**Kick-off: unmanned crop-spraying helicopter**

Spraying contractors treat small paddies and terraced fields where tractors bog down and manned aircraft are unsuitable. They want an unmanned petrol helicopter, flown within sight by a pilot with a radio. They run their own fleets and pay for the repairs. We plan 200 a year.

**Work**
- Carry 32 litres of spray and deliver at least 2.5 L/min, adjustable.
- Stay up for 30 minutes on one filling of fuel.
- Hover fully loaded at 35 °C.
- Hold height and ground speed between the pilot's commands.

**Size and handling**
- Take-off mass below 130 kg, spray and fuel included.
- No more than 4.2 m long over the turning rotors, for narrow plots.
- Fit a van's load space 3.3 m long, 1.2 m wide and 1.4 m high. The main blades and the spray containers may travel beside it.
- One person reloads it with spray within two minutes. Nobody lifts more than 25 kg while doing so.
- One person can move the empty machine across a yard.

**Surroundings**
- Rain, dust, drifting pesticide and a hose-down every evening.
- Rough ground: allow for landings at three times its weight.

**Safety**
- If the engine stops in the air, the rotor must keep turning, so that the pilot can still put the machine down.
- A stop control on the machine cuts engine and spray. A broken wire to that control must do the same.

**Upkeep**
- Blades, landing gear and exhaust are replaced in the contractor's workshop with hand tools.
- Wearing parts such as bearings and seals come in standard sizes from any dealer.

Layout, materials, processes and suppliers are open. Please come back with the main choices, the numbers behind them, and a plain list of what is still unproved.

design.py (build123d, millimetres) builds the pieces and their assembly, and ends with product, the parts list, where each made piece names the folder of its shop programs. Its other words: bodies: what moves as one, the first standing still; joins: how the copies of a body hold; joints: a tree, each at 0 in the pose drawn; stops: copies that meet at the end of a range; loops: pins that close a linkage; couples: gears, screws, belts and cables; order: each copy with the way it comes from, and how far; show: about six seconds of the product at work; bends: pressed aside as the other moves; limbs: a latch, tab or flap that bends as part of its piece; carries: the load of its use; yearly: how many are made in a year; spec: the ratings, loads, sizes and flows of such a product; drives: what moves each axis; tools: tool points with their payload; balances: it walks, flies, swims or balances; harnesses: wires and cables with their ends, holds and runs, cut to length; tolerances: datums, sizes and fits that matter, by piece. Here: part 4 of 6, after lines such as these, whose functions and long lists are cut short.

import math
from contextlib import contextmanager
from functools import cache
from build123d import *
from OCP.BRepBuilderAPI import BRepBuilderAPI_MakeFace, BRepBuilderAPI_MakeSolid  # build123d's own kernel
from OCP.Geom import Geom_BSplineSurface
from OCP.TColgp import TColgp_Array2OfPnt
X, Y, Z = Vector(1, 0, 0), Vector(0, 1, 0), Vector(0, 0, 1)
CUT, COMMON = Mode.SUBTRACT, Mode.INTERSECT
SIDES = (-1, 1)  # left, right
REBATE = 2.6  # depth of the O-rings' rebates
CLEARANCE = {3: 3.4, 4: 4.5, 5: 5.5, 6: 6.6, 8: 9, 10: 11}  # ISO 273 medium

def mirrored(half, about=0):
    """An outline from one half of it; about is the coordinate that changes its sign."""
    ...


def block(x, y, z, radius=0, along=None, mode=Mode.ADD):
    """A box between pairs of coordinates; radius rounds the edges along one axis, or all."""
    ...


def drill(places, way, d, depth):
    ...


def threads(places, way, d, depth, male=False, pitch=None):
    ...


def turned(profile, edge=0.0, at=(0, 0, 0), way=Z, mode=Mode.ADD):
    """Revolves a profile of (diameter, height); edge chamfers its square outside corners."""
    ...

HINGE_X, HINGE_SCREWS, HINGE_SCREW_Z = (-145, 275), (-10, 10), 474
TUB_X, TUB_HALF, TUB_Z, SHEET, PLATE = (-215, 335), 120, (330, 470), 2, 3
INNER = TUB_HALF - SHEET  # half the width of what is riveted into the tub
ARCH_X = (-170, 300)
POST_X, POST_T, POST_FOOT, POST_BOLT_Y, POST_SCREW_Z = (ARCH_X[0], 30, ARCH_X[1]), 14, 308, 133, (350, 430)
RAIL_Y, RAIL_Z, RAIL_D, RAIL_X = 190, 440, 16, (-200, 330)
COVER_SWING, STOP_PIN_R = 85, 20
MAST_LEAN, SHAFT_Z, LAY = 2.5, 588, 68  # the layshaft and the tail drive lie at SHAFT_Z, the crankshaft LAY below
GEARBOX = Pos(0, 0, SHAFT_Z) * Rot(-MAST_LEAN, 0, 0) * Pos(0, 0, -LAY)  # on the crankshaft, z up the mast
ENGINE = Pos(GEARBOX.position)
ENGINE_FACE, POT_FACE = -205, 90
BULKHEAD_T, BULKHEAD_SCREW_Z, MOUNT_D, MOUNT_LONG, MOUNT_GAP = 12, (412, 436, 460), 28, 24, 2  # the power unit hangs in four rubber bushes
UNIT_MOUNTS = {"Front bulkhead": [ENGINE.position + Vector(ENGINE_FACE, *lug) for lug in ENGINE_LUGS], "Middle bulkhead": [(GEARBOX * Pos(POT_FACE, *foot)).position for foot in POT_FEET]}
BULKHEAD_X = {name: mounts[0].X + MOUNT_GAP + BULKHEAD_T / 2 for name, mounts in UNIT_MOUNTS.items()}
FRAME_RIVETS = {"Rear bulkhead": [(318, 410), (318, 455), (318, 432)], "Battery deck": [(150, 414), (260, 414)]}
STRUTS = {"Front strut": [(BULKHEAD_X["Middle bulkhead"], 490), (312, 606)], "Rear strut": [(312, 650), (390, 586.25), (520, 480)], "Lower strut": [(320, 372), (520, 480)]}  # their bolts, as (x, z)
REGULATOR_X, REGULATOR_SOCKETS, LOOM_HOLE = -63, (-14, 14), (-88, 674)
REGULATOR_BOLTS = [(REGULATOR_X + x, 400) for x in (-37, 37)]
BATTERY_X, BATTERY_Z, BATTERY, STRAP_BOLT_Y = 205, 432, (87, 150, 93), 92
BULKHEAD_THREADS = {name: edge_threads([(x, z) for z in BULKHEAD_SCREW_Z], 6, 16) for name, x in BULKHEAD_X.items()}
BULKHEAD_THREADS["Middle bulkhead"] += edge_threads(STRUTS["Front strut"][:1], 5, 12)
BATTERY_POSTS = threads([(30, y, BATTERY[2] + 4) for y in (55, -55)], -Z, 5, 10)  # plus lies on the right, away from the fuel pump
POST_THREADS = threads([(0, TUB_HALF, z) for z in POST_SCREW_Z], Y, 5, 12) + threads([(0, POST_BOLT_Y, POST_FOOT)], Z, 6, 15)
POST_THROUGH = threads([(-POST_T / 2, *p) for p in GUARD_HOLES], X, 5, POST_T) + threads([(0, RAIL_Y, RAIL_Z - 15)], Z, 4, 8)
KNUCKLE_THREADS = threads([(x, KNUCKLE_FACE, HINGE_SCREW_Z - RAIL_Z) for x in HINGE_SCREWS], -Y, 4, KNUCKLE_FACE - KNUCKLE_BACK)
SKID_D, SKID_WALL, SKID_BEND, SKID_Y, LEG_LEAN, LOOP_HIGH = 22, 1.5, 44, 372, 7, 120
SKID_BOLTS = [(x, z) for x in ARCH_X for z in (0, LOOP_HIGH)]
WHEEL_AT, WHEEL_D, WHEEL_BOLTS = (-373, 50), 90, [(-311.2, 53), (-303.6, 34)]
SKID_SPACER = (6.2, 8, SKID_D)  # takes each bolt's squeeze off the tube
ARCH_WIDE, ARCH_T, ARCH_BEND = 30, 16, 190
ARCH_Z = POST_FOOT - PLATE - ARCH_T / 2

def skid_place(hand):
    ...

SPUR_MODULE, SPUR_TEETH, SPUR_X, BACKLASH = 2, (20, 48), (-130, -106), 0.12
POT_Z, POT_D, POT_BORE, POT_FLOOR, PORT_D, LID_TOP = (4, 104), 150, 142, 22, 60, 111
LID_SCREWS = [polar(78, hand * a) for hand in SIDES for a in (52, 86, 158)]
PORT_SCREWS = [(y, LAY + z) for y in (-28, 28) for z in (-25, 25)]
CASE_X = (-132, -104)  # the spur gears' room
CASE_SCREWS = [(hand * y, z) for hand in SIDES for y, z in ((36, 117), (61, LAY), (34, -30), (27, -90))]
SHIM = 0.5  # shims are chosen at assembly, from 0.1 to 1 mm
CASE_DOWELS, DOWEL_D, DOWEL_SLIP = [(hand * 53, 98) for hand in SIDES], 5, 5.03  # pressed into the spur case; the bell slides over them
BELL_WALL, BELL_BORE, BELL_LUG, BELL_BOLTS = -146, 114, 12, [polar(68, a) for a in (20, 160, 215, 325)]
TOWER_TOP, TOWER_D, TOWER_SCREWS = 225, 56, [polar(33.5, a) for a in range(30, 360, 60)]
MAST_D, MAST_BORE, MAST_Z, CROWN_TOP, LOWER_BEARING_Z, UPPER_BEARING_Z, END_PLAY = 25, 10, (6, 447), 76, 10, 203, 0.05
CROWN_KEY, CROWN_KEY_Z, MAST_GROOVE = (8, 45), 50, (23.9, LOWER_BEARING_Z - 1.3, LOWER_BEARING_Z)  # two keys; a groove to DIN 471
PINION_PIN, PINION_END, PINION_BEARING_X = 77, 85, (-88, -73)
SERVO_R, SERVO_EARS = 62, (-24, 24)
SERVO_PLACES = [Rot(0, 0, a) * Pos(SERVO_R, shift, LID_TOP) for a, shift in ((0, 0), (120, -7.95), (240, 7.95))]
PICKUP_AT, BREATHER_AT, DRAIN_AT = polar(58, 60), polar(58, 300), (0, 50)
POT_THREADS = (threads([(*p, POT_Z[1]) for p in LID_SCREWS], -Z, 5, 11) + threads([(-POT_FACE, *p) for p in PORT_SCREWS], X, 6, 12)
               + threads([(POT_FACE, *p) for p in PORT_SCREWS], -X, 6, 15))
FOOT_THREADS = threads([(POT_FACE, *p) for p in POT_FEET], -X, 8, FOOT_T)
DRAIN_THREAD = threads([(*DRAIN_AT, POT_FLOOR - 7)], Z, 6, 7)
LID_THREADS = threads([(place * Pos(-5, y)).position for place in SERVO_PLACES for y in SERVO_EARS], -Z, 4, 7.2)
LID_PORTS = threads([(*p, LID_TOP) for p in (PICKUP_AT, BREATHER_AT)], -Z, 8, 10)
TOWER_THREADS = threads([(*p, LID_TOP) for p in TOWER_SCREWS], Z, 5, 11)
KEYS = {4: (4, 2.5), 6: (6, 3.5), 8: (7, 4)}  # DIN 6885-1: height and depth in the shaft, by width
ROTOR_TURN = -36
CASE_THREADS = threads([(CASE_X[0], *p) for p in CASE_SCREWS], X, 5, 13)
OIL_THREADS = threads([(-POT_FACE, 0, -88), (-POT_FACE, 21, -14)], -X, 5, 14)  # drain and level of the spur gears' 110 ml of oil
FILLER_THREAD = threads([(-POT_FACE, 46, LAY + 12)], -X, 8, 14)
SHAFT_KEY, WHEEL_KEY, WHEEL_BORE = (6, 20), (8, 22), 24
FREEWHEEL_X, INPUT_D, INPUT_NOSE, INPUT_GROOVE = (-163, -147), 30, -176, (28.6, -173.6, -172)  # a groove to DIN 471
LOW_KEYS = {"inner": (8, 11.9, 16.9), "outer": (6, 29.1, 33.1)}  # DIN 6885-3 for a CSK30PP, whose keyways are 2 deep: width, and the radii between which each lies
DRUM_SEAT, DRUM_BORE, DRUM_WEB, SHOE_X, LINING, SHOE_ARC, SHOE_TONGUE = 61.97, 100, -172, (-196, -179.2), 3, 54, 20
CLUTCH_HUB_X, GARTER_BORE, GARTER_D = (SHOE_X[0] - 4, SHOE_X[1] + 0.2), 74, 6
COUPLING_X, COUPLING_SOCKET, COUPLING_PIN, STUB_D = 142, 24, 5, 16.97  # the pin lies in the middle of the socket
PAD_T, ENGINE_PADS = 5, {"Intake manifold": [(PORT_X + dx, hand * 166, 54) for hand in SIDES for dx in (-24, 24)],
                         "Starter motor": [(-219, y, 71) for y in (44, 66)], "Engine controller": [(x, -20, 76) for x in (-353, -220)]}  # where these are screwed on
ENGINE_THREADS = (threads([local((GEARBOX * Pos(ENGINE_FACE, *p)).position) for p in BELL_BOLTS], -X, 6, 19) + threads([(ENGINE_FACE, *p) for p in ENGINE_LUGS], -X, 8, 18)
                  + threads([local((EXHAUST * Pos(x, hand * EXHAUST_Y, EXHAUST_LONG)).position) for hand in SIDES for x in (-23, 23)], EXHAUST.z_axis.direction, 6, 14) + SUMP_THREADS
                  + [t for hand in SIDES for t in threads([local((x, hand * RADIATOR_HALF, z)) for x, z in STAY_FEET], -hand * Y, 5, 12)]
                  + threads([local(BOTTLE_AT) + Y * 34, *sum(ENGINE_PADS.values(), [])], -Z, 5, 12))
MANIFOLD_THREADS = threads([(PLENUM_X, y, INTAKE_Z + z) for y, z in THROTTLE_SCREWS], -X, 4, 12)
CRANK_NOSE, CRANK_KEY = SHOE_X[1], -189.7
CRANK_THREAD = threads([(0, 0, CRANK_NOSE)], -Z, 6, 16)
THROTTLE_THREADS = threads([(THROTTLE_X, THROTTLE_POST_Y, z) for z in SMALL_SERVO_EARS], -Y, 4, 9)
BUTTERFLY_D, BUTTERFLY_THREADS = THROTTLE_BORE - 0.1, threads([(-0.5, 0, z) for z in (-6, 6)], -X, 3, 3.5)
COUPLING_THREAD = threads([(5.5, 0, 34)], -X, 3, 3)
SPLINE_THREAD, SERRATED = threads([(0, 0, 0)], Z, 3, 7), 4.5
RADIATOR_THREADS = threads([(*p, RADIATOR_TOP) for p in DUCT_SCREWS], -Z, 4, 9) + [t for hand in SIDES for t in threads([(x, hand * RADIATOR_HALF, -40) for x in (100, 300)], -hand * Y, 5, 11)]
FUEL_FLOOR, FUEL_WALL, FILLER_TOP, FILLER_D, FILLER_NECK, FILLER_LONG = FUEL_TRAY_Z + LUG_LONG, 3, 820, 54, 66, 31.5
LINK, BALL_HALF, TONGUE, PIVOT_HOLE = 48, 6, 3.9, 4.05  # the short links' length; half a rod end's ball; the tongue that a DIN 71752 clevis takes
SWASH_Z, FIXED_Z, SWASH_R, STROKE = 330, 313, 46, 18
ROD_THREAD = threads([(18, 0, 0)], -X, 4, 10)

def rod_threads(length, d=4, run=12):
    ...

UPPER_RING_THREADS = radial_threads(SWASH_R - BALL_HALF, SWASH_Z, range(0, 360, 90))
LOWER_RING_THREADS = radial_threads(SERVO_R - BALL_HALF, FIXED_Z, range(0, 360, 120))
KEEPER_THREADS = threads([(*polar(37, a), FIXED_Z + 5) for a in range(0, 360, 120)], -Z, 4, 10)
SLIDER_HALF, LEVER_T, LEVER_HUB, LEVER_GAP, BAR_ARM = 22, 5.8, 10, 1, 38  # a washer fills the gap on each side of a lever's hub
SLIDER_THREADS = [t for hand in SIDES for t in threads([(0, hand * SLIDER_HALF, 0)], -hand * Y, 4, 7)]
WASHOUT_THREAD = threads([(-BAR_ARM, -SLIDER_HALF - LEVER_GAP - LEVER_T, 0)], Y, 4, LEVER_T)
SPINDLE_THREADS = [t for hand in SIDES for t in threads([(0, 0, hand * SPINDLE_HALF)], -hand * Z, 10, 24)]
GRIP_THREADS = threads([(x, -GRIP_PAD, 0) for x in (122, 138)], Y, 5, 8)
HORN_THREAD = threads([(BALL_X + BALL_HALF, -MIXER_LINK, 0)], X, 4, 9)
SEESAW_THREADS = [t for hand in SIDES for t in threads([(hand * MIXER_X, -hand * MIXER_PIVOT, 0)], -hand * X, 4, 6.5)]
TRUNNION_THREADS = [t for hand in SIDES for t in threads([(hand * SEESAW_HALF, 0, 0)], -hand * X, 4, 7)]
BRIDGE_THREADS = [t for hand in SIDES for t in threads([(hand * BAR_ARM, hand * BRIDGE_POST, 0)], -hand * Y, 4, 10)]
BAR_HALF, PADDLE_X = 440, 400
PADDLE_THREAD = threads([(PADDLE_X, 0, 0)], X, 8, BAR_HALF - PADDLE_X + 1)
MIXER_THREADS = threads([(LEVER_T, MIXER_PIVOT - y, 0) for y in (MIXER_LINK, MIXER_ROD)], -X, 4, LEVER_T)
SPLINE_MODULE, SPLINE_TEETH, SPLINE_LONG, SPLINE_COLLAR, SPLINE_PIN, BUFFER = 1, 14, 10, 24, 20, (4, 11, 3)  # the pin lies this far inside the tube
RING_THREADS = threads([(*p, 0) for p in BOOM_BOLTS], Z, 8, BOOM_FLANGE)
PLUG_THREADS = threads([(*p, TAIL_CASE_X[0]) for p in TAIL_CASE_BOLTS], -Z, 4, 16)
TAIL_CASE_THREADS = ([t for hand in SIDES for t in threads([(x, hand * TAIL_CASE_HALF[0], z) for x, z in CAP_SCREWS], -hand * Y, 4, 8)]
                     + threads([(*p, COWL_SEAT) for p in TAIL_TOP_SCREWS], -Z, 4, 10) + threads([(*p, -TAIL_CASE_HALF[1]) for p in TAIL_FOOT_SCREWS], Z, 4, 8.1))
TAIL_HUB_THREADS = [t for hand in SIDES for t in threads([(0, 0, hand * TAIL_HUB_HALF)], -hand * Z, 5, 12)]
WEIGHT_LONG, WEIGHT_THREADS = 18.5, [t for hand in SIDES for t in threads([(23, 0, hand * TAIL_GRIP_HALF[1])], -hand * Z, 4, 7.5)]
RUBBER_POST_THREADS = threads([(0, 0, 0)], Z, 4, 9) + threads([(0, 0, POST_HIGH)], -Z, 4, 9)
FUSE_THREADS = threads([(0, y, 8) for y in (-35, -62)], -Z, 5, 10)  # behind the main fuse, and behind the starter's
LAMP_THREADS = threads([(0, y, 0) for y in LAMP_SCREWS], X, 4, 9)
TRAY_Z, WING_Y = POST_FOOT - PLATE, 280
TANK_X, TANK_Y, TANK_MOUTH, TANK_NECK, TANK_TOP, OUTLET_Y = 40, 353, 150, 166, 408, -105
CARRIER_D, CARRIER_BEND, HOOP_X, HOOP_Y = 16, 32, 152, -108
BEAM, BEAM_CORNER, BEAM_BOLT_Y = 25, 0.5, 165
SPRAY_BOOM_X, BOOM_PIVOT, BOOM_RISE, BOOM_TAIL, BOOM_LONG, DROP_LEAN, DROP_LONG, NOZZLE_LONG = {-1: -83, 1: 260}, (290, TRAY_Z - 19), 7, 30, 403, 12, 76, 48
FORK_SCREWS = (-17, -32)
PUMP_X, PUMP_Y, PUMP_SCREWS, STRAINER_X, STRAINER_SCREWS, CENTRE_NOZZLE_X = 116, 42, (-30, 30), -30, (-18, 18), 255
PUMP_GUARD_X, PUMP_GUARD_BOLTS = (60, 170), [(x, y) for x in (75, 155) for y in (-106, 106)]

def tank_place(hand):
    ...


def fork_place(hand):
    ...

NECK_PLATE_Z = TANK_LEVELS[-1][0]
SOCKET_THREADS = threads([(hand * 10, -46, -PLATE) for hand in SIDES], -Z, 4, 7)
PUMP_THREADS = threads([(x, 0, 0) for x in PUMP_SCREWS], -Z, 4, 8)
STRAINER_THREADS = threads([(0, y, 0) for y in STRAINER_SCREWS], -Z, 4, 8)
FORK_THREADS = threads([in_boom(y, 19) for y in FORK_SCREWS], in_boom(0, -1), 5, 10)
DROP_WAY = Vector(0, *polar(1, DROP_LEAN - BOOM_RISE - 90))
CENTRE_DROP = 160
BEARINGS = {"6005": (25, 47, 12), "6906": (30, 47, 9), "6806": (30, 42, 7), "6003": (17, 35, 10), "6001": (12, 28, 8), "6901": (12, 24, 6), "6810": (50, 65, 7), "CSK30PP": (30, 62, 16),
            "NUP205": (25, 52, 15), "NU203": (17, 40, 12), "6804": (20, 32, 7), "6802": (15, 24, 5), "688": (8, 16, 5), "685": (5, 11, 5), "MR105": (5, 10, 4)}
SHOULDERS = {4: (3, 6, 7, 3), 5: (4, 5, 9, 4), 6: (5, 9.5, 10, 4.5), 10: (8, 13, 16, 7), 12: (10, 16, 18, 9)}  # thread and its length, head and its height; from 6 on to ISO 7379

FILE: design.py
def make_grommet(bore, hole, sheet):
    with BuildPart() as grommet:
        turned(mirrored([(bore, sheet / 2 + 2), (1.12 * hole, sheet / 2 + 2), (1.12 * hole, sheet / 2), (hole, sheet / 2)], 1), 0.6)
    return grommet.part


def make_tube_plug(d, wall):
    with BuildPart() as plug:
        turned([(0, -8), (d - 2 * wall - 1, -8), (d - 2 * wall + 0.2, -6), (d - 2 * wall + 0.2, 0), (d - 0.4, 0), (d - 3, 2), (0, 2)])
    return plug.part


def make_tie_mount():
    with BuildPart() as mount:
        block((-9.5, 9.5), (-9.5, 9.5), (0, 1.5))
        block((-6, 6), (-3, 3), (0, 5))
        block((-2.5, 2.5), (-3, 3), (1.5, 3.5), mode=CUT)
    return mount.part


def make_tie_anchor():
    with BuildPart() as anchor:
        block((-6, 6), (-6, 20), (0, 2), 3, Axis.Z)
        block((-2.5, 2.5), (11, 14), (0, 2), mode=CUT)
        drill([(0, 0, 0)], Z, CLEARANCE[5], 2)
    return anchor.part


def make_well_nut():
    with BuildPart() as nut:
        turned([(4, 0), (12, 0), (12, -3.3), (8.4, -3.3), (8.4, -13), (4, -13)])
    return nut.part


# ---------------------------------------------------------------- the pieces

PIECES = {}
AL, STRONG, BENDABLE, STEEL, GEAR_STEEL, STAINLESS = "aluminium 6061-T6", "aluminium 7075-T6", "aluminium 5052-H32", "alloy steel 42CrMo4", "case-hardening steel 16MnCr5", "stainless steel 304"
HARD_STAINLESS = "stainless steel 420"
LAMINATE = "bakelite"
BLACK, DARK, BRIGHT, PLASTIC, WHITE, ORANGE, RED = "black paint", "#33353a paint", "aluminium", "black plastic", "#f2f0ea paint", "#e8921c paint", "#c8201e paint"
ANODISED = "#232428 anodised"


def made(material, finish, *names, **words):
    for name in names:
        PIECES[name] = {"folder": name.lower().replace(" ", "_").replace("-", "_"), "material": material, "finish": finish, **words}


def bought(name, what, finish=None, material=None, grams=None, **words):
    PIECES.setdefault(name, {"bought": what, **{k: v for k, v in dict(finish=finish, material=material, grams=grams).items() if v}, **words})
    return name


SWASH_ROD, BAR_ROD = 182, 133
made("ASA", "#f2f0ea plastic", "Left cover", "Right cover")
made("ASA", "#1d3f8c plastic", "Tail cowl")
made("ASA", PLASTIC, "Inlet duct")
made("PA6", RED, "Tail fin")
made("HDPE", "#e9dfd0 plastic", "Spray tank", "Neck ring", "Tank lug")
made("HDPE", "#8b8d86 plastic", "Fuel tank", "Filler ring")
made("HDPE", PLASTIC, "Air box")
made(LAMINATE, WHITE, "Main blade", "Tail boom")
made(LAMINATE, DARK, "Tail blade", "Paddle")
made("foam", "white plastic", "Blade core")
made("rubber NBR", "black rubber", "Flap damper", "Cover latch")
made("foam", "black rubber", "Case gasket")
made("phenolic laminate", "#6b4a2e plastic", "Clutch lining")
made("PA12", PLASTIC, "Left intake funnel", "Right intake funnel", "Nose scoop", "Duct hood", "Front hanger", "Rear hanger", "Tail bracket", "Electronics case", "Power case", "Case lid",
     "Control panel", "Terminal cover", "Boom elbow", "Drop socket")
made("PA12", "white plastic", "Pod saddle")
made("PA12", "#c8201e plastic", "Tail cap")
made(BENDABLE, ANODISED, "Frame tub", "Rear bulkhead", "Battery deck", "Battery strap", "Fuel tray", "Controller cradle", "Rear box", "Left muffler guard",
     "Right muffler guard", "Pump guard", "Tail servo bracket", "Vent grille")
made(STRONG, BRIGHT, *STRUTS, "Panel bracket", "Radiator stay", "Hinge strip")
made(STRONG, ANODISED, "Leg arch", "Sprayer tray")
made(STRONG, ANODISED, "Rotor hub", "Blade grip", "Pitch horn", "Seesaw", "Bar bridge", "Mixing lever", "Washout slider", "Washout arm", "Upper swash ring", "Lower swash ring", "Pitch ring", "Pitch yoke", "Servo arm")
made(STRONG, "#b89a55 anodised", "Tail grip")
made(AL, BRIGHT, "Rail post", "Hinge rail", "Gear case", "Gear case lid", "Mast tower", "Mast sleeve", "Spur case", "Clutch bell", "Take-off housing", "Throttle body", "Boom ring", "Boom plug",
     "Drive tube", "Tail gear case", "Tail bearing cap")
made(AL, ANODISED, "Front bulkhead", "Middle bulkhead", "Cover knuckle", "Boom fork", "Sprayer beam", "Spray boom", "Drop tube", "Centre drop tube", "Tail guard")
made(AL, ORANGE, "Skid", "Wheel plate")
made(AL, WHITE, "Carrier hoop", "Neck plate", "Tank stand")
made(STEEL, "steel", "Mast", "Take-off shaft", "Drive spline", "Coupling sleeve", "Blade spindle", "Blade spar", "Tail input shaft", "Tail shaft", "Tail hub")
made(GEAR_STEEL, "steel", "Spur wheel", "Input shaft", "Layshaft")
made("steel C45", "blackened steel", "Clutch drum", "Clutch hub", "Clutch shoe")
made(STAINLESS, "stainless steel", "Exhaust pipe", "Tail pipe", "Exhaust flange", "Muffler shell", "Muffler end", "Muffler outlet end", "Muffler baffle", "Muffler stay", "Butterfly", "Clutch plate")
made(HARD_STAINLESS, "stainless steel", "Stabiliser bar", "Swash rod", "Bar rod")
made("brass C360", "brass", "Throttle shaft", "Pitch weight")
made("phosphor bronze", "bronze", "Pitch sleeve")

FLAT_TWIN = "petrol engine, liquid-cooled four-stroke flat twin 390 cc 20.6 kW at 6000 rpm, with ignition coils, sensors, starter gears, water pump and 12 V generator"
HEAD_SERVO, SMALL_SERVO = "linear servo actuator 12 V 3.5 A, 300 N 80 mm/s, 40 mm stroke, with position sensor", "sealed servo 12 V 2 A, 3.5 N m, 120 degrees of travel, 25-tooth output"
bought("Engine", FLAT_TWIN, BRIGHT, "aluminium A356", 16050)  # the engine's masses are estimates
bought("Crankshaft", FLAT_TWIN, "steel", STEEL, 1150)  # its throws, rods and flywheel count with the engine
bought("Intake manifold", "intake manifold of the flat twin, 30 mm bore, with injectors and air sensor", PLASTIC, "aluminium A356", 450)
bought("Starter motor", "starter motor 12 V 400 W with solenoid", BLACK, "steel C45", 900)
bought("Engine controller", "injection and ignition controller 12 V 4 A, with CAN", PLASTIC, "PBT-GF30", 250)
bought("Head servo", HEAD_SERVO, BLACK, AL, 420)
bought("Head servo rod", HEAD_SERVO, "stainless steel", STAINLESS, 50)
bought("Rotary servo", SMALL_SERVO, BLACK, AL, 75)
bought("Rotary servo spline", SMALL_SERVO, "steel", "steel C45", 3)
bought("Crown wheel", "bevel gear module 3, 45 teeth, case-hardened", "steel", GEAR_STEEL)
bought("Bevel pinion", "bevel gear module 3, 15 teeth, case-hardened", "steel", GEAR_STEEL)
bought("Tail bevel wheel", "bevel gear module 2, 30 teeth, case-hardened", "steel", GEAR_STEEL)
bought("Tail bevel pinion", "bevel gear module 2, 14 teeth, case-hardened", "steel", GEAR_STEEL)
for part, (width, low, high) in LOW_KEYS.items():
    bought(f"Freewheel {part}", "sprag clutch CSK30PP 30x62x16, 138 N m", "steel", "bearing steel 100Cr6")
    bought(f"Freewheel {part} key", f"low parallel key DIN 6885-3 B {width}x{high - low:.0f}x16", "steel", "steel C45")
bought("Needle bearing", "sealed drawn-cup needle roller bearing HK2220-2RS 22x28x20", "steel", "bearing steel 100Cr6", 26)
bought("Grip cap", "end cap seal 37 x 5", "black rubber", "rubber NBR", 5)
bought("Engine mount", "bonded anti-vibration bush 8 x 28 x 24, 1 kN radial", "#2a2a2a plastic", "steel C45", 45)
bought("Clinch nut", "self-clinching nut M5 for 2 mm sheet", "stainless steel", STAINLESS, threads=threads([(0, 0, -1.8)], Z, 5, 5.8))
for pins in (2, 4, 6, 8, 12):
    bought(f"Header {pins}", f"sealed right-angle board socket for a Deutsch {'DTP plug, 25 A' if pins == 2 else 'DT plug, 13 A'}, {pins} ways", PLASTIC, "PBT-GF30")
bought("Transport wheel", "nylon wheel 90 x 16, plain bore for an 8 mm axle tube", PLASTIC, "PA6")
bought("Garter spring", "garter spring 6 x 74, wire 1.5, 160 N as fitted", "steel", "spring steel", 30)
bought("Speed pickup", "Hall gear-tooth sensor M8, 5 V, open collector, gap to 2 mm", "stainless steel", STAINLESS, 30, threads=threads([(0, 0, 0)], -Z, 8, 10, True))
bought("Breather", "breather plug M8", "brass", "brass C360", 12, threads=threads([(0, 0, 0)], -Z, 8, 8, True))
bought("Radiator", "brazed aluminium radiator 344 x 184 x 30 with 1.1 bar cap", DARK, AL, 950)
bought("Lower coolant hose", "formed coolant hose 16 x 22 with clips, long", "black rubber", "rubber EPDM", 70)
bought("Upper coolant hose", "formed coolant hose 16 x 22 with clips, short", "black rubber", "rubber EPDM", 30)
bought("Coolant bottle", "coolant expansion bottle 0.2 L", "#dfe3bd plastic", "PP", 60)
bought("Intake sleeve", "intake hose 36 x 26 with two clips", "black rubber", "rubber NBR", 25)
bought("Air filter", "foam air filter 50 x 86 with plug end", "black rubber", "foam", 30)
bought("Pump grommet", "fuel tank grommet 19 x 25 x 3", "black rubber", "rubber FKM", 4)
bought("Fuel pump", "fuel pump 12 V 25 W 3 bar with filter and regulator", "white plastic", "acetal (POM)", 220)
bought("Battery", "sealed lead battery 12 V 6 Ah, 150 x 87 x 93", PLASTIC, "PP", 2400)
bought("Regulator", "regulator rectifier 12 V 20 A", DARK, "aluminium A380", 260)
bought("Warning lamp", "LED warning lamp 12 V 3 W, amber", "#d08a1e plastic", "PC", 90)
bush_thread = lambda d: threads([(0, 0, 0)], -Z, d, 10, True, 1)
bought("Main fuse", "battery terminal fuse holder with a 25 A and a 50 A fuse", PLASTIC, "PBT-GF30", 45, threads=FUSE_THREADS)
bought("Main switch", "sealed latching two-pole push switch 19 mm, 12 V 25 A", PLASTIC, STAINLESS, 25, threads=bush_thread(19))
bought("Panel switch", "sealed push switch 12 mm, 12 V 3 A", PLASTIC, "PA6", 8, threads=bush_thread(12))
bought("Stop switch", "sealed latching stop switch 12 mm, normally closed, 12 V 3 A", "red plastic", "PA6", 8, threads=bush_thread(12))
bought("Damper post", "anti-vibration mount 18 x 40, M4 both ends", "#2a2a2a plastic", "steel C45", 16)  # rubber between two tapped steel ends
bought("Satellite pod", "GNSS receiver with antenna and compass, 5 V 0.5 W", "#3a3c40 plastic", "ASA", 150)
bought("Rotor label", "weatherproof self-adhesive polycarbonate label 240 x 180, printed on both flanks: STAY OUTSIDE THE ROTOR CIRCLE UNTIL THE BLADES STAND STILL", "#f2c318 plastic", "PC")
bought("Aerial", "whip aerial 72 MHz with receiver in its foot, 5 V", "#e6e2d6 plastic", "PA6-GF30", 40)
bought("Lower mast boot", "rubber bellows 48 x 30", "black rubber", "rubber CR", 6)
bought("Upper mast boot", "rubber bellows 42 x 21", "black rubber", "rubber CR", 6)
bought("Rod end", "ball rod end M4", BLACK, STAINLESS, 6)
bought("Rod end ball", "ball rod end M4", "steel", HARD_STAINLESS, 3)
bought("Clevis", "clevis DIN 71752 G4x8", "zinc steel", "steel C45", 5)
bought("Clevis pin", "folding spring clip pin for DIN 71752 G4x8", "zinc steel", "spring steel", flexible=True)
bought("Lock pin", "ball detent pin 5 x 25", "stainless steel", STAINLESS)
bought("Swash ball", "spherical plain bearing GE30C", "steel", HARD_STAINLESS, 75)
bought("Swash ball seat", "spherical plain bearing GE30C", "steel", HARD_STAINLESS, 75)
bought("Fuel cap", "vented fuel cap 66 x 3", PLASTIC, "HDPE")
bought("Tank cap", "vented screw lid 166 x 3 for sprayer tanks", "#c8201e plastic", "HDPE")
bought("Tank valve", "self-closing tank valve 18 mm with FKM seals and spin-weld flange", "white plastic", "HDPE", 15)
bought("Tank socket", "socket for an 18 mm tank valve, 8 mm hose tail", PLASTIC, "acetal (POM)", 25)
bought("Side pump", "gear pump 12 V 40 W, 2 L/min at 3 bar, two outlets", PLASTIC, "PPS-GF40", 620)
bought("Centre pump", "gear pump 12 V 40 W, 2 L/min at 3 bar", PLASTIC, "PPS-GF40", 620)
bought("Case vent", "self-adhesive ePTFE membrane vent 14 mm, IP67, 6 L/min at 70 mbar", "white plastic", "PTFE")
bought("Tie mount", "bonded cable tie mount 19 x 19", PLASTIC, "PA6", 1)
bought("Tie anchor", "screw-on cable tie anchor M5", PLASTIC, "PA6", 1)
bought("Frame grommet", "rubber grommet 29 x 34 x 3", "black rubber", "rubber EPDM", 3)
bought("Strainer", "line strainer 50 mesh, two inlets and two outlets", "#4a3b2c plastic", "PP-GF30", 170)
bought("Nozzle body", "nozzle body with check valve and 12 mm tube clamp", PLASTIC, "PP", 30, threads=threads([(0, 0, 28)], Z, 16, 8, True, 1.5))
bought("Nozzle cap", "cap with flat-fan tip, 0.65 to 1 L/min", "#18a06a plastic", "PP", 6, threads=threads([(0, 0, 28)], Z, 16, 9, False, 1.5))

neck_thread = lambda at, d, depth, male: threads([at], -Z, d, depth, male, 3)

for piece, listed in {
        **BULKHEAD_THREADS, "Tail grip": WEIGHT_THREADS, "Rail post": POST_THREADS + POST_THROUGH, "Cover knuckle": KNUCKLE_THREADS, "Gear case": POT_THREADS + DRAIN_THREAD + FOOT_THREADS, "Gear case lid": LID_THREADS + LID_PORTS, "Mast tower": TOWER_THREADS,
        "Spur case": CASE_THREADS + OIL_THREADS + FILLER_THREAD, "Boom fork": FORK_THREADS, "Throttle body": THROTTLE_THREADS, "Throttle shaft": BUTTERFLY_THREADS + COUPLING_THREAD, "Upper swash ring": UPPER_RING_THREADS, "Lower swash ring": LOWER_RING_THREADS + KEEPER_THREADS,
        "Washout slider": SLIDER_THREADS, "Washout arm": WASHOUT_THREAD, "Blade spindle": SPINDLE_THREADS, "Blade grip": GRIP_THREADS, "Pitch horn": HORN_THREAD, "Seesaw": SEESAW_THREADS + TRUNNION_THREADS,
        "Bar bridge": BRIDGE_THREADS, "Paddle": PADDLE_THREAD, "Mixing lever": MIXER_THREADS, "Stabiliser bar": rod_threads(2 * BAR_HALF, 8, 48), "Swash rod": rod_threads(SWASH_ROD),
        "Bar rod": rod_threads(BAR_ROD), "Boom ring": RING_THREADS, "Boom plug": PLUG_THREADS, "Tail gear case": TAIL_CASE_THREADS, "Tail hub": TAIL_HUB_THREADS, "Engine": ENGINE_THREADS, "Crankshaft": CRANK_THREAD,
        "Intake manifold": MANIFOLD_THREADS, "Radiator": RADIATOR_THREADS, "Battery": BATTERY_POSTS, "Warning lamp": LAMP_THREADS, "Damper post": RUBBER_POST_THREADS, "Rod end": ROD_THREAD,
        "Rotary servo spline": SPLINE_THREAD, "Tank socket": SOCKET_THREADS, "Clevis": ROD_THREAD, "Side pump": PUMP_THREADS, "Centre pump": PUMP_THREADS, "Strainer": STRAINER_THREADS, "Neck ring": neck_thread((0, 0, TANK_TOP - NECK_PLATE_Z), TANK_NECK, 27, True),
        "Tank cap": neck_thread((0, 0, 0), TANK_NECK, 27, False), "Filler ring": neck_thread((0, 0, FILLER_LONG), FILLER_NECK, 22, True), "Fuel cap": neck_thread((0, 0, 0), FILLER_NECK, 19, False)}.items():
    PIECES[piece]["threads"] = listed


# ---------------------------------------------------------------- assembly: each step gives a copy its place, its body and its way in

PLACES, BODIES, JOINS, JOINTS, LOOPS, STOPS, BENDS, LIMBS, ORDER = {}, {"frame": []}, [], [], [], [], [], [], []
frames, benches, MOUNTS, SOCKETS = [Location()], [ORDER], {}, {}
SCREW_NAMES = {"ISO4762": "Screw M", "ISO7380": "Button screw M", "TAPPING": "Tapping screw "}
CAP, BUTTON, TAPPING = SCREW_NAMES
A2 = ("stainless steel", STAINLESS)


def spot(point):
    return list((frames[-1] * Pos(Vector(point))).position)


def heading(way):
    return list(Vector(spot(Vector(way).normalized())) - frames[-1].position)


def aimed(at, way, x=None):
    """The place whose z points along way."""
    return Plane(Vector(at), x_dir=x, z_dir=way).location


@contextmanager
def within(frame):
    frames.append(frames[-1] * frame)
    yield
    frames.pop()


def step(names, way, travel, then=None):
    """then: further straight moves on the way out."""
    moves = [Vector(way).normalized() * travel, *map(Vector, then or [])]
    words = {"path": [list(Vector(heading(move)) * move.length) for move in moves]} if then else {"from": heading(way), "travel": travel}
    benches[-1].append({"put": names, **(words if benches[-1] else {})})


@contextmanager
def group(name, way=Z, travel=100, then=None):
    """What is put inside is built aside, and goes in as one."""
    benches.append([])
    yield
    steps, first = benches.pop(), not benches[-1]
    benches[-1].append({"group": name, "steps": steps})
    benches[-1].append({"put": ["@" + name]}) if first else step(["@" + name], way, travel, then)


def copy(name, place, body):
    PLACES.setdefault(name, []).append(frames[-1] * place)
    BODIES.setdefault(body, []).append(f"{name}-{len(PLACES[name])}")
    return BODIES[body][-1]


def put(name, place=Location(), way=Z, travel=60, body="frame", **joins):
    """joins: the kind of join, and the copy or copies that this one is joined to."""
    new = copy(name, place, body)
    step([new], way, travel)
    JOINS.extend([new, other, kind] for kind, others in joins.items() for other in ([others] if isinstance(others, str) else others))
    return new


def unit(parts, way, travel=60, then=None):
    """The parts (name, place, body) of one bought unit."""
    names = [copy(*part) for part in parts]
    step(names, way, travel, then)
    return names


def screws(standard, d, length, heads, out, body="frame", then=None):
    """Cap screws are class 12.9 with zinc flake, the others A2. In a tapped hole each goes in with threadlocker."""
    looks = ("zinc steel",) if standard == CAP else A2
    name = bought(f"{SCREW_NAMES[standard]}{d}x{length}", f"{standard} {'M' * (standard != TAPPING)}{d}x{length}", *looks)
    return unit([(name, aimed(p, out), body) for p in heads], out, length + 2, then)


def bolts(standard, d, length, heads, out, grip, body="frame", then=None, head=None):
    """Screws with locking nuts."""
    names = screws(standard, d, length, heads, out, body, head)
    unit([(bought(f"Nut M{d}", f"ISO10511 M{d}"), aimed(Vector(p) - out * grip, -out), body) for p in heads], -out, length - grip + 1, then)
    return names


def shoulder_screw(d, length, head, out, body):
    thread, run, *_ = SHOULDERS[d]
    name = bought(f"Shoulder screw {d}x{length}", f"shoulder screw {d} x {length}, M{thread}, class 12.9", "zinc steel", STEEL, threads=threads([(0, 0, -length)], -Z, thread, run, True))
    put(name, aimed(head, out), out, length + run + 2, body)


def fitted_bolt(d, length, head, out, grip, body, washer=1):
    """A shoulder screw with a locking nut: only its ground shank bears."""
    thread, run, *_ = SHOULDERS[d]
    shoulder_screw(d, length, head, out, body)
    ring_part("Washer", (thread + 0.3, 2 * thread, washer), Vector(head) - out * grip, -out, -out, body, run + 1)
    put(bought(f"Nut M{thread}", f"ISO10511 M{thread}"), aimed(Vector(head) - out * (grip + washer), -out), -out, run, body)


def pin(d, length, middle, way, into, body="frame"):
    return put(bought(f"Pin {d}x{length}", f"ISO2338 {d}x{length}"), aimed(Vector(middle) - way * (length / 2), way), way, length + 3, body, press=into)


def coiled_pin(d, length, middle, way, into, body):
    """A heavy spring pin, which carries torque and keeps itself in a drilled hole."""
    put(bought(f"Coiled pin {d}x{length}", f"coiled pin ISO 8748 {d} x {length}", "steel", "spring steel"), aimed(Vector(middle) - way * (length / 2), way), way, length + 3, body, press=into)


def jam_nut(d, at, away, body, travel):
    put(bought(f"Thin nut M{d}", f"ISO4035 M{d}", *A2), aimed(at, away), -away, travel, body)


def o_ring(bore, mouth, out):
    put(bought(f"O-ring {bore}x2", f"ORING {bore}x2", "black rubber", "rubber FKM"), aimed(Vector(mouth) - out * (REBATE / 2), out), out, 5)


def oil_screws(d, length, seats, out):
    """Screws on sealing washers."""
    for at in seats:
        ring_part("Copper washer", (d + 0.2, d + 4, 1), at, out, out, travel=5)
    screws(CAP, d, length, [Vector(at) + out for at in seats], out)


def snap_ring(groove_, depth, frame, shaft, body):
    """It comes over the shaft's lower end, and bears on the groove's upper wall."""
    d, low, high = groove_
    size = f"{d:g}x{d + 2 * depth:g}x{high - low - 0.1:g}"
    with within(frame):
        put(bought(f"Snap ring {size}", f"circlip without lugs {size}", "stainless steel", "stainless spring steel 301", flexible=True), Pos(0, 0, low + 0.1), -Z, 6, body, snap=shaft)


def switch(name, d, at, out):
    """A panel switch and its nut, in a wall of 2 mm."""
    put(name, aimed(at, out), out, 25)
    put(bought(f"Switch nut M{d}", f"panel nut M{d} x 1", "steel", "brass C360", threads=threads([(0, 0, 0)], Z, d, 2.5, pitch=1)), aimed(Vector(at) - out * 2, -out), -out, 20)


def key(size, place, shaft, body):
    return put(bought("Key {0}x{1}".format(*size), f"parallel key DIN 6885 A {size[0]}x{KEYS[size[0]][0]}x{size[1]}", "steel", "steel C45"), place, place.x_axis.direction, 10, body, press=shaft)


RINGS = {"Seal": ("shaft seal FKM", "black rubber", "rubber FKM"), "Washer": ("hardened washer", "steel", "steel C45"), "Bush": ("sintered bronze bush", "bronze", "sintered bronze"),
         "Copper washer": ("copper washer DIN 7603", "copper", "copper"), "Spacer": ("spacer tube", *A2), "Shim": ("shim ring DIN 988", "steel", "steel C45"),
         "Exhaust gasket": ("copper-clad crush ring, as fitted", "copper", "copper"),
         "Sleeve": ("hardened and ground wear sleeve", "steel", "bearing steel 100Cr6"), "Root plate": ("aluminium spacer washer", ANODISED, AL), "Buffer": ("rubber washer", "black rubber", "rubber NBR")}
CATALOGUE = {"6810": ("thin-section ball bearing S6810-2RS 50x65x7", "steel", HARD_STAINLESS, 26),
             "MR105": ("miniature ball bearing SMR105-2RS 5x10x4", "steel", HARD_STAINLESS),
             **{size: (f"{kind} {size}{suffix} " + "x".join(map(str, BEARINGS[size])), "steel", "bearing steel 100Cr6")
                for kind, suffix, sizes in (("cylindrical roller bearing", " C3", ("NUP205", "NU203")), ("ball bearing", "-2RS", ("6906", "6806"))) for size in sizes}}


def ring_part(kind, sizes, at, axis, way, body="frame", travel=60, **joins):
    """A bought ring that stands on at along axis."""
    size, (what, *looks) = "x".join(f"{v:g}" for v in sizes), RINGS[kind]
    return put(bought(f"{kind} {size}", f"{what} {size}", *looks), aimed(at, axis), way, travel, body, **joins)


def bearing(size, at, axis, way, housing, turning, standing="frame", travel=30, join="press"):
    """Fits a bearing, which stands on at along axis, into its housing; gives its inner ring."""
    looks = CATALOGUE.get(size, (f"BEARING {size}",))
    inner, outer = unit([(bought(f"Bearing {size} {part}", *looks), aimed(at, axis), body) for part, body in (("inner", turning), ("outer", standing))], way, travel)
    JOINS.append([outer, housing, join])
    return inner


def coupling_sleeve(x, way, shaft):
    """Pinned at x on a shaft's end; its teeth look along way."""
    sleeve = put("Coupling sleeve", aimed(X * x - way * (COUPLING_SOCKET / 2), way, Z), way, 30, "tail drive")
    coiled_pin(COUPLING_PIN, 24, X * x, Y, [shaft, sleeve], "tail drive")
    ring_part("Buffer", BUFFER, X * x + way * (COUPLING_SOCKET / 2), way, way, "tail drive", 25)


def tube_plug(tube, d, wall, at, out, body="frame"):
    put(bought(f"Plug {d}x{wall}", f"rubber end plug for tube {d} x {wall}", "black rubber", "rubber EPDM"), aimed(at, out), out, 10, body, press=tube)


def plug_ends(tube, path, body):
    for end, before in (path[:2], path[:-3:-1]):
        tube_plug(tube, CARRIER_D, 1.2, end, Vector(end) - Vector(before), body)


def mount(name, base, at, out, along=X):
    """Bonds a tie mount on, and keeps the place where its bundle lies."""
    place = aimed(at, out, along)
    MOUNTS[name] = put("Tie mount", place, out, 20, glue=f"{base}-{len(PLACES[base])}"), frames[-1] * place * Pos(0, 0, 5)


def joint(name, kind, on, at, axis, limits=None, **words):
    """A joint that moves the body of its own name."""
    JOINTS.append({"name": name, "type": kind, "on": on, "moves": name, "at": spot(at), "axis": heading(axis), **({"range": limits} if limits else {}), **words})


def bearing_loop(bodies, at, axis, width):
    """Closes a loop by a ball bearing, which keeps both of its faces on the axis."""
    LOOPS[-1:] = [{"between": bodies, "at": spot(Vector(at) + axis * face), "axis": heading(axis)} for face in (0, width)]


def stop(name, at, *between):
    STOPS.append({"joint": name, "at": at, "between": between})


def link(name, ends, way, rod=None, then=None, before_pins=None, bolted=False):
    """A control rod between two ends (body, centre, axis, length of its screw). An end with a screw is a ball rod end, whose screw comes from the side that axis points to; one without is a clevis, pinned or bolted."""
    centres = [Vector(end[1]) for end in ends]
    along = (centres[1] - centres[0]).normalized()
    length = rod[1] if rod else round((centres[1] - centres[0]).length - 20)
    rod_name = rod[0] if rod else bought(f"Stud M4x{length}", f"ROD M4x{length}", *A2)
    eyes = []
    with group(name, way, 20, then):
        put(rod_name, aimed((centres[0] + centres[1] + along * length) / 2, along), body=name)
        for (body, at, axis, screw), inward_ in zip(ends, (along, -along)):
            eye = aimed(at, axis - inward_ * axis.dot(inward_), inward_)
            jam_nut(4, Vector(at) + inward_ * 18, inward_, name, 15)
            eyes.append((unit([("Rod end", eye, name), ("Rod end ball", aimed(at, axis), body)] if screw else [("Clevis", eye, name)], -inward_, 15)[0], eye))
    if before_pins:
        before_pins()
    for (body, at, axis, screw), (fork, eye) in zip(ends, eyes):
        if bolted:
            fitted_bolt(4, 8, Vector(at) + axis * 4, axis, 8, name, 0.5)
        elif not screw:
            put("Clevis pin", eye, axis, 11, name, clamp=fork)
        elif screw > 20:
            bolts(BUTTON, 4, screw, [Vector(at) + axis * BALL_HALF], axis, 2 * BALL_HALF + TONGUE, body)
        else:
            screws(BUTTON, 4, screw, [Vector(at) + axis * BALL_HALF], axis, body)
    (first, at, axis, screw), (second, far, far_axis, far_screw) = ends
    joint(name, "ball" if screw else "hinge", first, at, along if screw else axis)
    LOOPS.append({"between": [name, second], "at": spot(far), "axis": heading(far_axis), **({"type": "ball"} if far_screw else {})})


HAND, PIVOT_WASHER = {-1: "left", 1: "right"}, (5.1, 6.5, LEVER_GAP)
ALONG_X = aimed((0, 0, 0), X, -Z)  # lays a piece that is drawn along z on the x axis
outboard = lambda hand: Rot(0, 0, 90 - 90 * hand)  # turns a piece of the right side to the left

# Frame
put("Frame tub")
for name, x, z in (("tub front", -150, 372), ("tub middle", 60, 372), ("tub rear", 200, 372), ("fuel", -40, 458)):
    mount(name, "Frame tub", (x, -INNER, z), Y)
for plate, x in BULKHEAD_X.items():
    with group(plate.lower(), Z, 150):
        carrier = put(plate)
        for at in UNIT_MOUNTS[plate]:
            put("Engine mount", aimed(at, X), X, 30, press=carrier)
    for hand in SIDES:
        screws(CAP, 6, 16, [(x, hand * TUB_HALF, z) for z in BULKHEAD_SCREW_Z], hand * Y)
put("Rear bulkhead", travel=150)
with group("battery deck", Z, 150):
    deck = put("Battery deck")
    for hand in SIDES:
        put("Clinch nut", aimed((BATTERY_X, hand * STRAP_BOLT_Y, BATTERY_Z - SHEET), -Z), -Z, 40, press=deck)
for plate in FRAME_RIVETS:
    grip = SHEET + (SHEET if plate == "Battery deck" else PLATE)
    for hand in SIDES:
        unit([(bought(f"Rivet 4x{grip}", f"RIVET 4x{grip}"), aimed((x, hand * TUB_HALF, z), hand * Y), "frame") for x, z in FRAME_RIVETS[plate]], hand * Y, 12)
mount("bulkhead", "Rear bulkhead", (TUB_X[1] - PLATE, -82, 510), -X, Z)
put("Regulator", Pos(REGULATOR_X, -TUB_HALF, REGULATOR_BOLTS[0][1]), -Y)
bolts(CAP, 5, 16, [(x, -TUB_HALF - 6, z) for x, z in REGULATOR_BOLTS], -Y, 6 + SHEET)
for hand in SIDES:
    cover = f"{HAND[hand]} cover"
    with group(f"{HAND[hand]} rail", hand * Y, 40):
        rail = put("Hinge rail", aimed((RAIL_X[0], hand * RAIL_Y, RAIL_Z), X))
        put("Rail post", Pos(POST_X[1], 0, 0) * outboard(hand), X, 320)
        for x, hinge, way in zip(ARCH_X, HINGE_X, (-X, X)):
            knuckle = put("Cover knuckle", Pos(hinge, hand * RAIL_Y, RAIL_Z) * outboard(hand), way, 90, cover)
            post = put("Rail post", Pos(x, 0, 0) * outboard(hand), way, 50)
            stop_pin = pin(6, 30, (x, hand * (RAIL_Y - STOP_PIN_R), RAIL_Z), way, post)
        for x, out in zip(RAIL_X, (-X, X)):
            tube_plug(rail, RAIL_D, 1.5, (x, hand * RAIL_Y, RAIL_Z), out)
        unit([(bought("Set screw M4x6", "ISO4026 M4x6"), aimed((x, hand * RAIL_Y, RAIL_Z - RAIL_D / 2 - 6), -Z), "frame") for x in POST_X], -Z, 10)
    stop(cover, COVER_SWING, knuckle, stop_pin)
    screws(CAP, 5, 12, [(x, hand * INNER, z) for x in POST_X[:2] for z in POST_SCREW_Z], -hand * Y)
    screws(CAP, 5, 16, [(POST_X[2], hand * (INNER - PLATE), z) for z in POST_SCREW_Z], -hand * Y)


def nozzle(place, tube, body="frame"):
    put("Nozzle body", place, place.z_axis.direction, 20, body, clamp=tube)
    put("Nozzle cap", place, place.z_axis.direction, 20, body)


# Sprayer body
with group("sprayer", -Z, 40):
    put("Sprayer tray")
    for x in (TANK_X - HOOP_X, TANK_X + HOOP_X):
        put("Sprayer beam", Pos(x, 0, TRAY_Z - BEAM / 2), -Z)
        bolts(CAP, 5, 12, [(x, hand * BEAM_BOLT_Y, TRAY_Z - 1.5) for hand in SIDES], -Z, PLATE + 1.5, head=[Z * -BEAM])
    put("Strainer", Pos(STRAINER_X, 0, TRAY_Z), -Z)
    screws(BUTTON, 4, 10, [(STRAINER_X, y, POST_FOOT) for y in STRAINER_SCREWS], Z)
    for hand in SIDES:
        put("Side pump" if hand < 0 else "Centre pump", Pos(PUMP_X, hand * PUMP_Y, TRAY_Z), -Z)
        screws(BUTTON, 4, 10, [(PUMP_X + x, hand * PUMP_Y, POST_FOOT) for x in PUMP_SCREWS], Z)
        with within(tank_place(hand) * Pos(0, OUTLET_Y, 0)):
            put("Tank socket", way=-Z)
            screws(BUTTON, 4, 10, [Vector(t["from"]) + Z * PLATE for t in SOCKET_THREADS], Z)
        with within(fork_place(hand)):
            arm = f"{HAND[hand]} spray boom"
            fork = put("Boom fork", Rot(BOOM_RISE, 0, 0), -Z)
            mount(f"{HAND[hand]} hose", "Sprayer tray", (-30, -95, 19), -Z, Y)
            screws(BUTTON, 5, 12, [(0, y, 19 + PLATE) for y in FORK_SCREWS], Z)
            with within(Rot(BOOM_RISE, 0, 0)):
                tube = put("Spray boom", aimed((0, -BOOM_TAIL, 0), Y, X), -Z, 40, arm)
                tube_plug(tube, CARRIER_D, 2, (0, -BOOM_TAIL, 0), -Y, arm)
                bolts(BUTTON, 5, 35, [(-14, 0, 0)], -X, 28)
                with within(Pos(0, BOOM_LONG, 0)):
                    elbow = put("Boom elbow", way=Y, body=arm, glue=tube)
                    nozzle(aimed(DROP_WAY * (10 + DROP_LONG), DROP_WAY, X), put("Drop tube", aimed(DROP_WAY * 10, DROP_WAY), DROP_WAY, 30, arm, glue=elbow), arm)
            joint(arm, "hinge", "frame", (0, 0, 0), X, [0, 90 - BOOM_RISE], holds_by=[fork, tube], **({"after": {"left tank lock": 40, "left tank": 900}} if hand < 0 else {}))
            for end in (0, 90 - BOOM_RISE):
                stop(arm, end, tube, fork)
    put("Pump guard", way=-Z, travel=130)
    bolts(BUTTON, 5, 12, [(*p, POST_FOOT) for p in PUMP_GUARD_BOLTS], Z, PLATE + SHEET)
    with within(Pos(CENTRE_NOZZLE_X, 0, TRAY_Z)):
        holder = put("Drop socket", way=-Z)
        screws(TAPPING, 4.2, 13, [(0, hand * 15, PLATE) for hand in SIDES], Z)
        nozzle(aimed((0, 0, -5 - CENTRE_DROP), -Z, -X), put("Centre drop tube", aimed((0, 0, -5), -Z), -Z, 30, glue=holder))
screws(CAP, 6, 16, [(POST_X[1], hand * POST_BOLT_Y, TRAY_Z) for hand in SIDES], -Z)

# Landing gear
for x in ARCH_X:
    put("Leg arch", Pos(x, 0, 0), -Z)
    screws(CAP, 6, 30, [(x, hand * POST_BOLT_Y, ARCH_Z - ARCH_T / 2) for hand in SIDES], -Z)
for hand in SIDES:
    with within(skid_place(hand)):
        out, outside, wheel = hand * Y, hand * (SKID_D / 2 + PLATE), f"{HAND[hand]} wheel"
        put("Skid", way=out)
        for x, z in SKID_BOLTS + WHEEL_BOLTS:
            ring_part("Spacer", SKID_SPACER, (x, -SKID_D / 2, z), Y, out, travel=25)
        bolts(BUTTON, 6, 50, [(x, hand * SKID_D / 2, z) for x, z in SKID_BOLTS], out, SKID_D + ARCH_T)
        for face in SIDES:
            put("Wheel plate", Pos(0, face * (SKID_D + PLATE) / 2, 0), face * Y, 20)
        bolts(BUTTON, 6, 35, [(x, outside, z) for x, z in WHEEL_BOLTS], out, SKID_D + 2 * PLATE)
        with group(wheel, -X, 80):
            put("Transport wheel", aimed((WHEEL_AT[0], 0, WHEEL_AT[1]), Y), body=wheel)
            ring_part("Spacer", SKID_SPACER, (WHEEL_AT[0], -SKID_D / 2, WHEEL_AT[1]), Y, out, travel=25)
        bolts(BUTTON, 6, 35, [(WHEEL_AT[0], outside, WHEEL_AT[1])], out, SKID_D + 2 * PLATE)
        joint(wheel, "hinge", "frame", (WHEEL_AT[0], 0, WHEEL_AT[1]), Y)

# Gearbox, clutch and engine, joined on the bench
ON_LAYSHAFT = Pos(0, 0, LAY) * ALONG_X

with within(GEARBOX), group("power unit", GEARBOX.inverse().z_axis.direction, 200):
    pot = put("Gear case")
    oil_screws(6, 8, [DRAIN_THREAD[0]["from"]], -Z)
    o_ring(POT_BORE, (0, 0, POT_Z[1]), Z)
    for hand in SIDES:
        o_ring(PORT_D, (hand * POT_FACE, 0, LAY), hand * X)
    with group("mast", Z, 110):  # lift goes from the circlip up through bearing, crown wheel and sleeve to the tower
        on_mast = Rot(0, 0, ROTOR_TURN)
        mast = put("Mast", on_mast, body="rotor")
        for a in (0, 180):
            key(CROWN_KEY, on_mast * Rot(0, 0, a) * Pos(MAST_D / 2, 0, CROWN_KEY_Z), mast, "rotor")
        put("Crown wheel", Pos(0, 0, LAY), -Z, 80, "rotor", press=mast)
        ring_part("Shim", (25.1, 32, SHIM), (0, 0, POT_FLOOR), Z, -Z, "rotor", 30)  # sets the backlash
        JOINS.append([bearing("6005", (0, 0, LOWER_BEARING_Z), Z, -Z, pot, "rotor"), mast, "press"])
        snap_ring(MAST_GROOVE, 3, Location(), mast, "rotor")
        put("Mast sleeve", Pos(0, 0, CROWN_TOP), Z, 400, "rotor")
        ring_part("Shim", (25.1, 32, SHIM), (0, 0, UPPER_BEARING_Z - END_PLAY - SHIM), Z, Z, "rotor", 260)  # sets the end play
        JOINS.append([bearing("6005", (0, 0, UPPER_BEARING_Z), Z, Z, "Mast tower-1", "rotor", travel=260), mast, "press"])
    with group("spur stage", -X, 70):
        case = put("Spur case")
        oil_screws(5, 12, [t["from"] for t in OIL_THREADS], X)
        put("Breather", aimed(FILLER_THREAD[0]["from"], X), X)  # the spur gears' oil is filled here
        ring_part("Seal", (30, 42, 6), (CASE_X[1], 0, LAY), X, -X, press=case)
        with group("layshaft", X, 90):
            layshaft = put("Layshaft", ON_LAYSHAFT, body="layshaft")
            ring_part("Shim", (25.1, 32, SHIM), (PINION_BEARING_X[1], 0, LAY), X, -X, "layshaft", 80)  # sets the tooth contact
            JOINS.append([bearing("NUP205", (PINION_BEARING_X[0], 0, LAY), X, -X, case, "layshaft", travel=80), layshaft, "press"])
            ring_part("Sleeve", (25, 30, PINION_BEARING_X[0] - SPUR_X[1]), (SPUR_X[1], 0, LAY), X, -X, "layshaft", press=layshaft)
        for a in (0, 180):
            key(WHEEL_KEY, ON_LAYSHAFT * Rot(0, 0, a) * Pos(WHEEL_BORE / 2, 0, sum(SPUR_X) / 2), layshaft, "layshaft")
    screws(CAP, 6, 16, [(CASE_X[1] + 8, *p) for p in PORT_SCREWS], -X)
    put("Spur wheel", ON_LAYSHAFT, -X, 50, "layshaft", press=layshaft)
    in_mesh = ALONG_X * Rot(0, 0, 180 / SPUR_TEETH[0])
    with group("input shaft", -X, 50):  # both bearings are pressed on at the bench; case and bell are warmed to 100 C, and take the outer rings without force
        input_shaft = put("Input shaft", in_mesh, body="input shaft")
        JOINS.append([bearing("6003", (CASE_X[1], 0, 0), X, X, case, "input shaft"), input_shaft, "press"])
        JOINS.append([bearing("6906", (CASE_X[0], 0, 0), -X, -X, "Clutch bell-1", "input shaft", travel=50), input_shaft, "press"])
    for p in CASE_DOWELS:
        pin(DOWEL_D, 16, (CASE_X[0], *p), -X, case)
    with group("bell", -X, 60):  # its face is sealed with liquid gasket
        bell = put("Clutch bell")
        JOINS.append([bearing("NU203", (CASE_X[0] + 1, 0, LAY), -X, X, bell, "layshaft"), layshaft, "press"])
        ring_part("Seal", (35, 42, 4), (BELL_WALL, 0, 0), X, -X, travel=70, press=bell)
    screws(CAP, 5, 25, [(BELL_WALL, *p) for p in CASE_SCREWS], -X)
    ring_part("Sleeve", (INPUT_D, 35, 6), (FREEWHEEL_X[1], 0, 0), X, -X, "input shaft", 70, press=input_shaft)
    put("Freewheel inner key", in_mesh, in_mesh.x_axis.direction, 8, "input shaft", press=input_shaft)
    with group("drum", -X, 70):
        drum = put("Clutch drum", in_mesh, body="input shaft")
        rings = unit([(f"Freewheel {part}", in_mesh * Pos(0, 0, FREEWHEEL_X[0]), "input shaft") for part in LOW_KEYS], X)
        JOINS += [[race, seat, "press"] for race, seat in zip(rings, (input_shaft, drum))]
        put("Freewheel outer key", in_mesh, X, 20, "input shaft", press=drum)
        ring_part("Shim", (30.1, 34, 2), (FREEWHEEL_X[0], 0, 0), -X, -X, "input shaft")
        JOINS.append([bearing("6806", (DRUM_WEB, 0, 0), X, -X, drum, "input shaft", "input shaft", 40), input_shaft, "press"])
    snap_ring(INPUT_GROOVE, 2.5, in_mesh, input_shaft, "input shaft")
    with group("engine", -X, 60):
        upright = GEARBOX.inverse() * ENGINE
        crankshaft = unit([("Crankshaft", ALONG_X, "crankshaft"), ("Engine", upright, "frame")], Z)[0]
        with within(upright):
            for name, pads in reversed(ENGINE_PADS.items()):
                put(name, way=X if name == "Starter motor" else Z)
                screws(CAP, 5, 16, [Vector(p) + Z * PAD_T for p in pads], Z)
        with within(ALONG_X):
            key(SHAFT_KEY, Pos(10, 0, CRANK_KEY), crankshaft, "crankshaft")
            put("Clutch hub", body="crankshaft", press=crankshaft)
            for a in (60, 180, 300):
                with within(Rot(0, 0, a)):
                    put("Clutch lining", way=X, body="crankshaft", glue=put("Clutch shoe", body="crankshaft"))  # with heat-cured phenolic cement
            put("Garter spring", Pos(0, 0, SHOE_X[1] - GARTER_D / 2), body="crankshaft")
            put("Clutch plate", Pos(0, 0, CLUTCH_HUB_X[1]), body="crankshaft")
            screws(BUTTON, 6, 16, [(0, 0, CLUTCH_HUB_X[1] + SHEET)], Z, "crankshaft")
    for p in BELL_BOLTS:
        screws(CAP, 6, 25, [(ENGINE_FACE + BELL_LUG, *p)], X, then=[Vector(0, *p) * 3])
    with group("take-off", X, 70):
        housing = put("Take-off housing", ON_LAYSHAFT)
        with group("take-off shaft", -X, 110):
            take_off = put("Take-off shaft", ON_LAYSHAFT, body="tail drive")
            JOINS.append([bearing("6003", (PINION_END, 0, LAY), X, -X, housing, "tail drive", travel=50), take_off, "press"])
        JOINS.append([bearing("6003", (106, 0, LAY), X, X, housing, "tail drive", travel=60), take_off, "press"])  # pressed on both rings, with the shaft's end on the anvil
        ring_part("Seal", (17, 35, 7), (117, 0, LAY), X, X, press=housing)
        ring_part("Shim", (17.1, 22, SHIM), (PINION_END, 0, LAY), -X, -X, "tail drive")
        pinion = put("Bevel pinion", aimed((0, 0, LAY), -X, Z), -X, 50, "tail drive")
        coiled_pin(6, 30, (PINION_PIN, 0, LAY), Y, [take_off, pinion], "tail drive")
    screws(CAP, 6, 20, [(97, *p) for p in PORT_SCREWS], X)
    with group("tower", Z, 370):  # warmed to 100 C, it takes the upper bearing's outer ring without force
        tower = put("Mast tower")
        ring_part("Seal", (25, 37, 7), (0, 0, TOWER_TOP - 7), Z, Z, press=tower)
        with group("lid", -Z, 60):
            put("Gear case lid")
            o_ring(TOWER_D, (0, 0, LID_TOP), Z)
        oil_screws(5, 20, [(*p, POT_Z[1] - 3) for p in TOWER_SCREWS], -Z)
    anchored = LID_SCREWS[1::3]
    for hand, p in zip(SIDES, anchored):
        place = Pos(*p, LID_TOP) * outboard(hand)
        MOUNTS[f"{HAND[hand]} lid"] = put("Tie anchor", place, hand * Y, 30), GEARBOX * place * Pos(0, 17, 2)
    screws(CAP, 5, 16, [(*p, LID_TOP + 2 * (p in anchored)) for p in LID_SCREWS], Z)
    put("Speed pickup", Pos(*PICKUP_AT, LID_TOP), travel=70)
    put("Breather", Pos(*BREATHER_AT, LID_TOP))  # the bevel gears' oil is filled here
    for k, place in enumerate(SERVO_PLACES):
        with within(place):
            unit([("Head servo", Location(), "frame"), ("Head servo rod", Location(), f"servo {k + 1}")], Z)
            for y in SERVO_EARS:
                screws(CAP, 4, 10, [(-5, y, 4)], Z, then=[Z * 6, Y * y / 6, Z * 200])
            joint(f"servo {k + 1}", "slide", "frame", (0, 0, 110), Z, [-STROKE, STROKE])
    joint("rotor", "hinge", "frame", (0, 0, UPPER_BEARING_Z + 6), Z)
    joint("layshaft", "hinge", "frame", (-90, 0, LAY), X)
    joint("input shaft", "hinge", "frame", (-138, 0, 0), X)
    joint("crankshaft", "hinge", "frame", (ENGINE_FACE - 20, 0, 0), X)
    joint("tail drive", "hinge", "frame", (90, 0, LAY), X)
for at in sum(UNIT_MOUNTS.values(), []):
    ring_part("Washer", (8.3, 30, 2), at + X * MOUNT_LONG, X, X, travel=10)  # catches the unit if the rubber tears
    screws(CAP, 8, 40, [at + X * (MOUNT_LONG + 2)], X)

# Battery
with within(Pos(BATTERY_X, 0, BATTERY_Z)):
    put("Battery")
    plus, minus = (Vector(t["from"]) for t in BATTERY_POSTS)
    put("Main fuse", Pos(plus), travel=15)
    screws(BUTTON, 5, 10, [plus + Z * 0.8, minus + Z * 1.6, *(plus + Vector(t["from"]) + Z * 0.8 for t in FUSE_THREADS)], Z)
    with group("battery strap", Z, 120):
        put("Terminal cover", glue=put("Battery strap"))
    screws(BUTTON, 5, 10, [(0, hand * STRAP_BOLT_Y, SHEET) for hand in SIDES], Z)
with within(Pos(0, 0, SHAFT_Z)):
    coupling_sleeve(COUPLING_X, X, take_off)
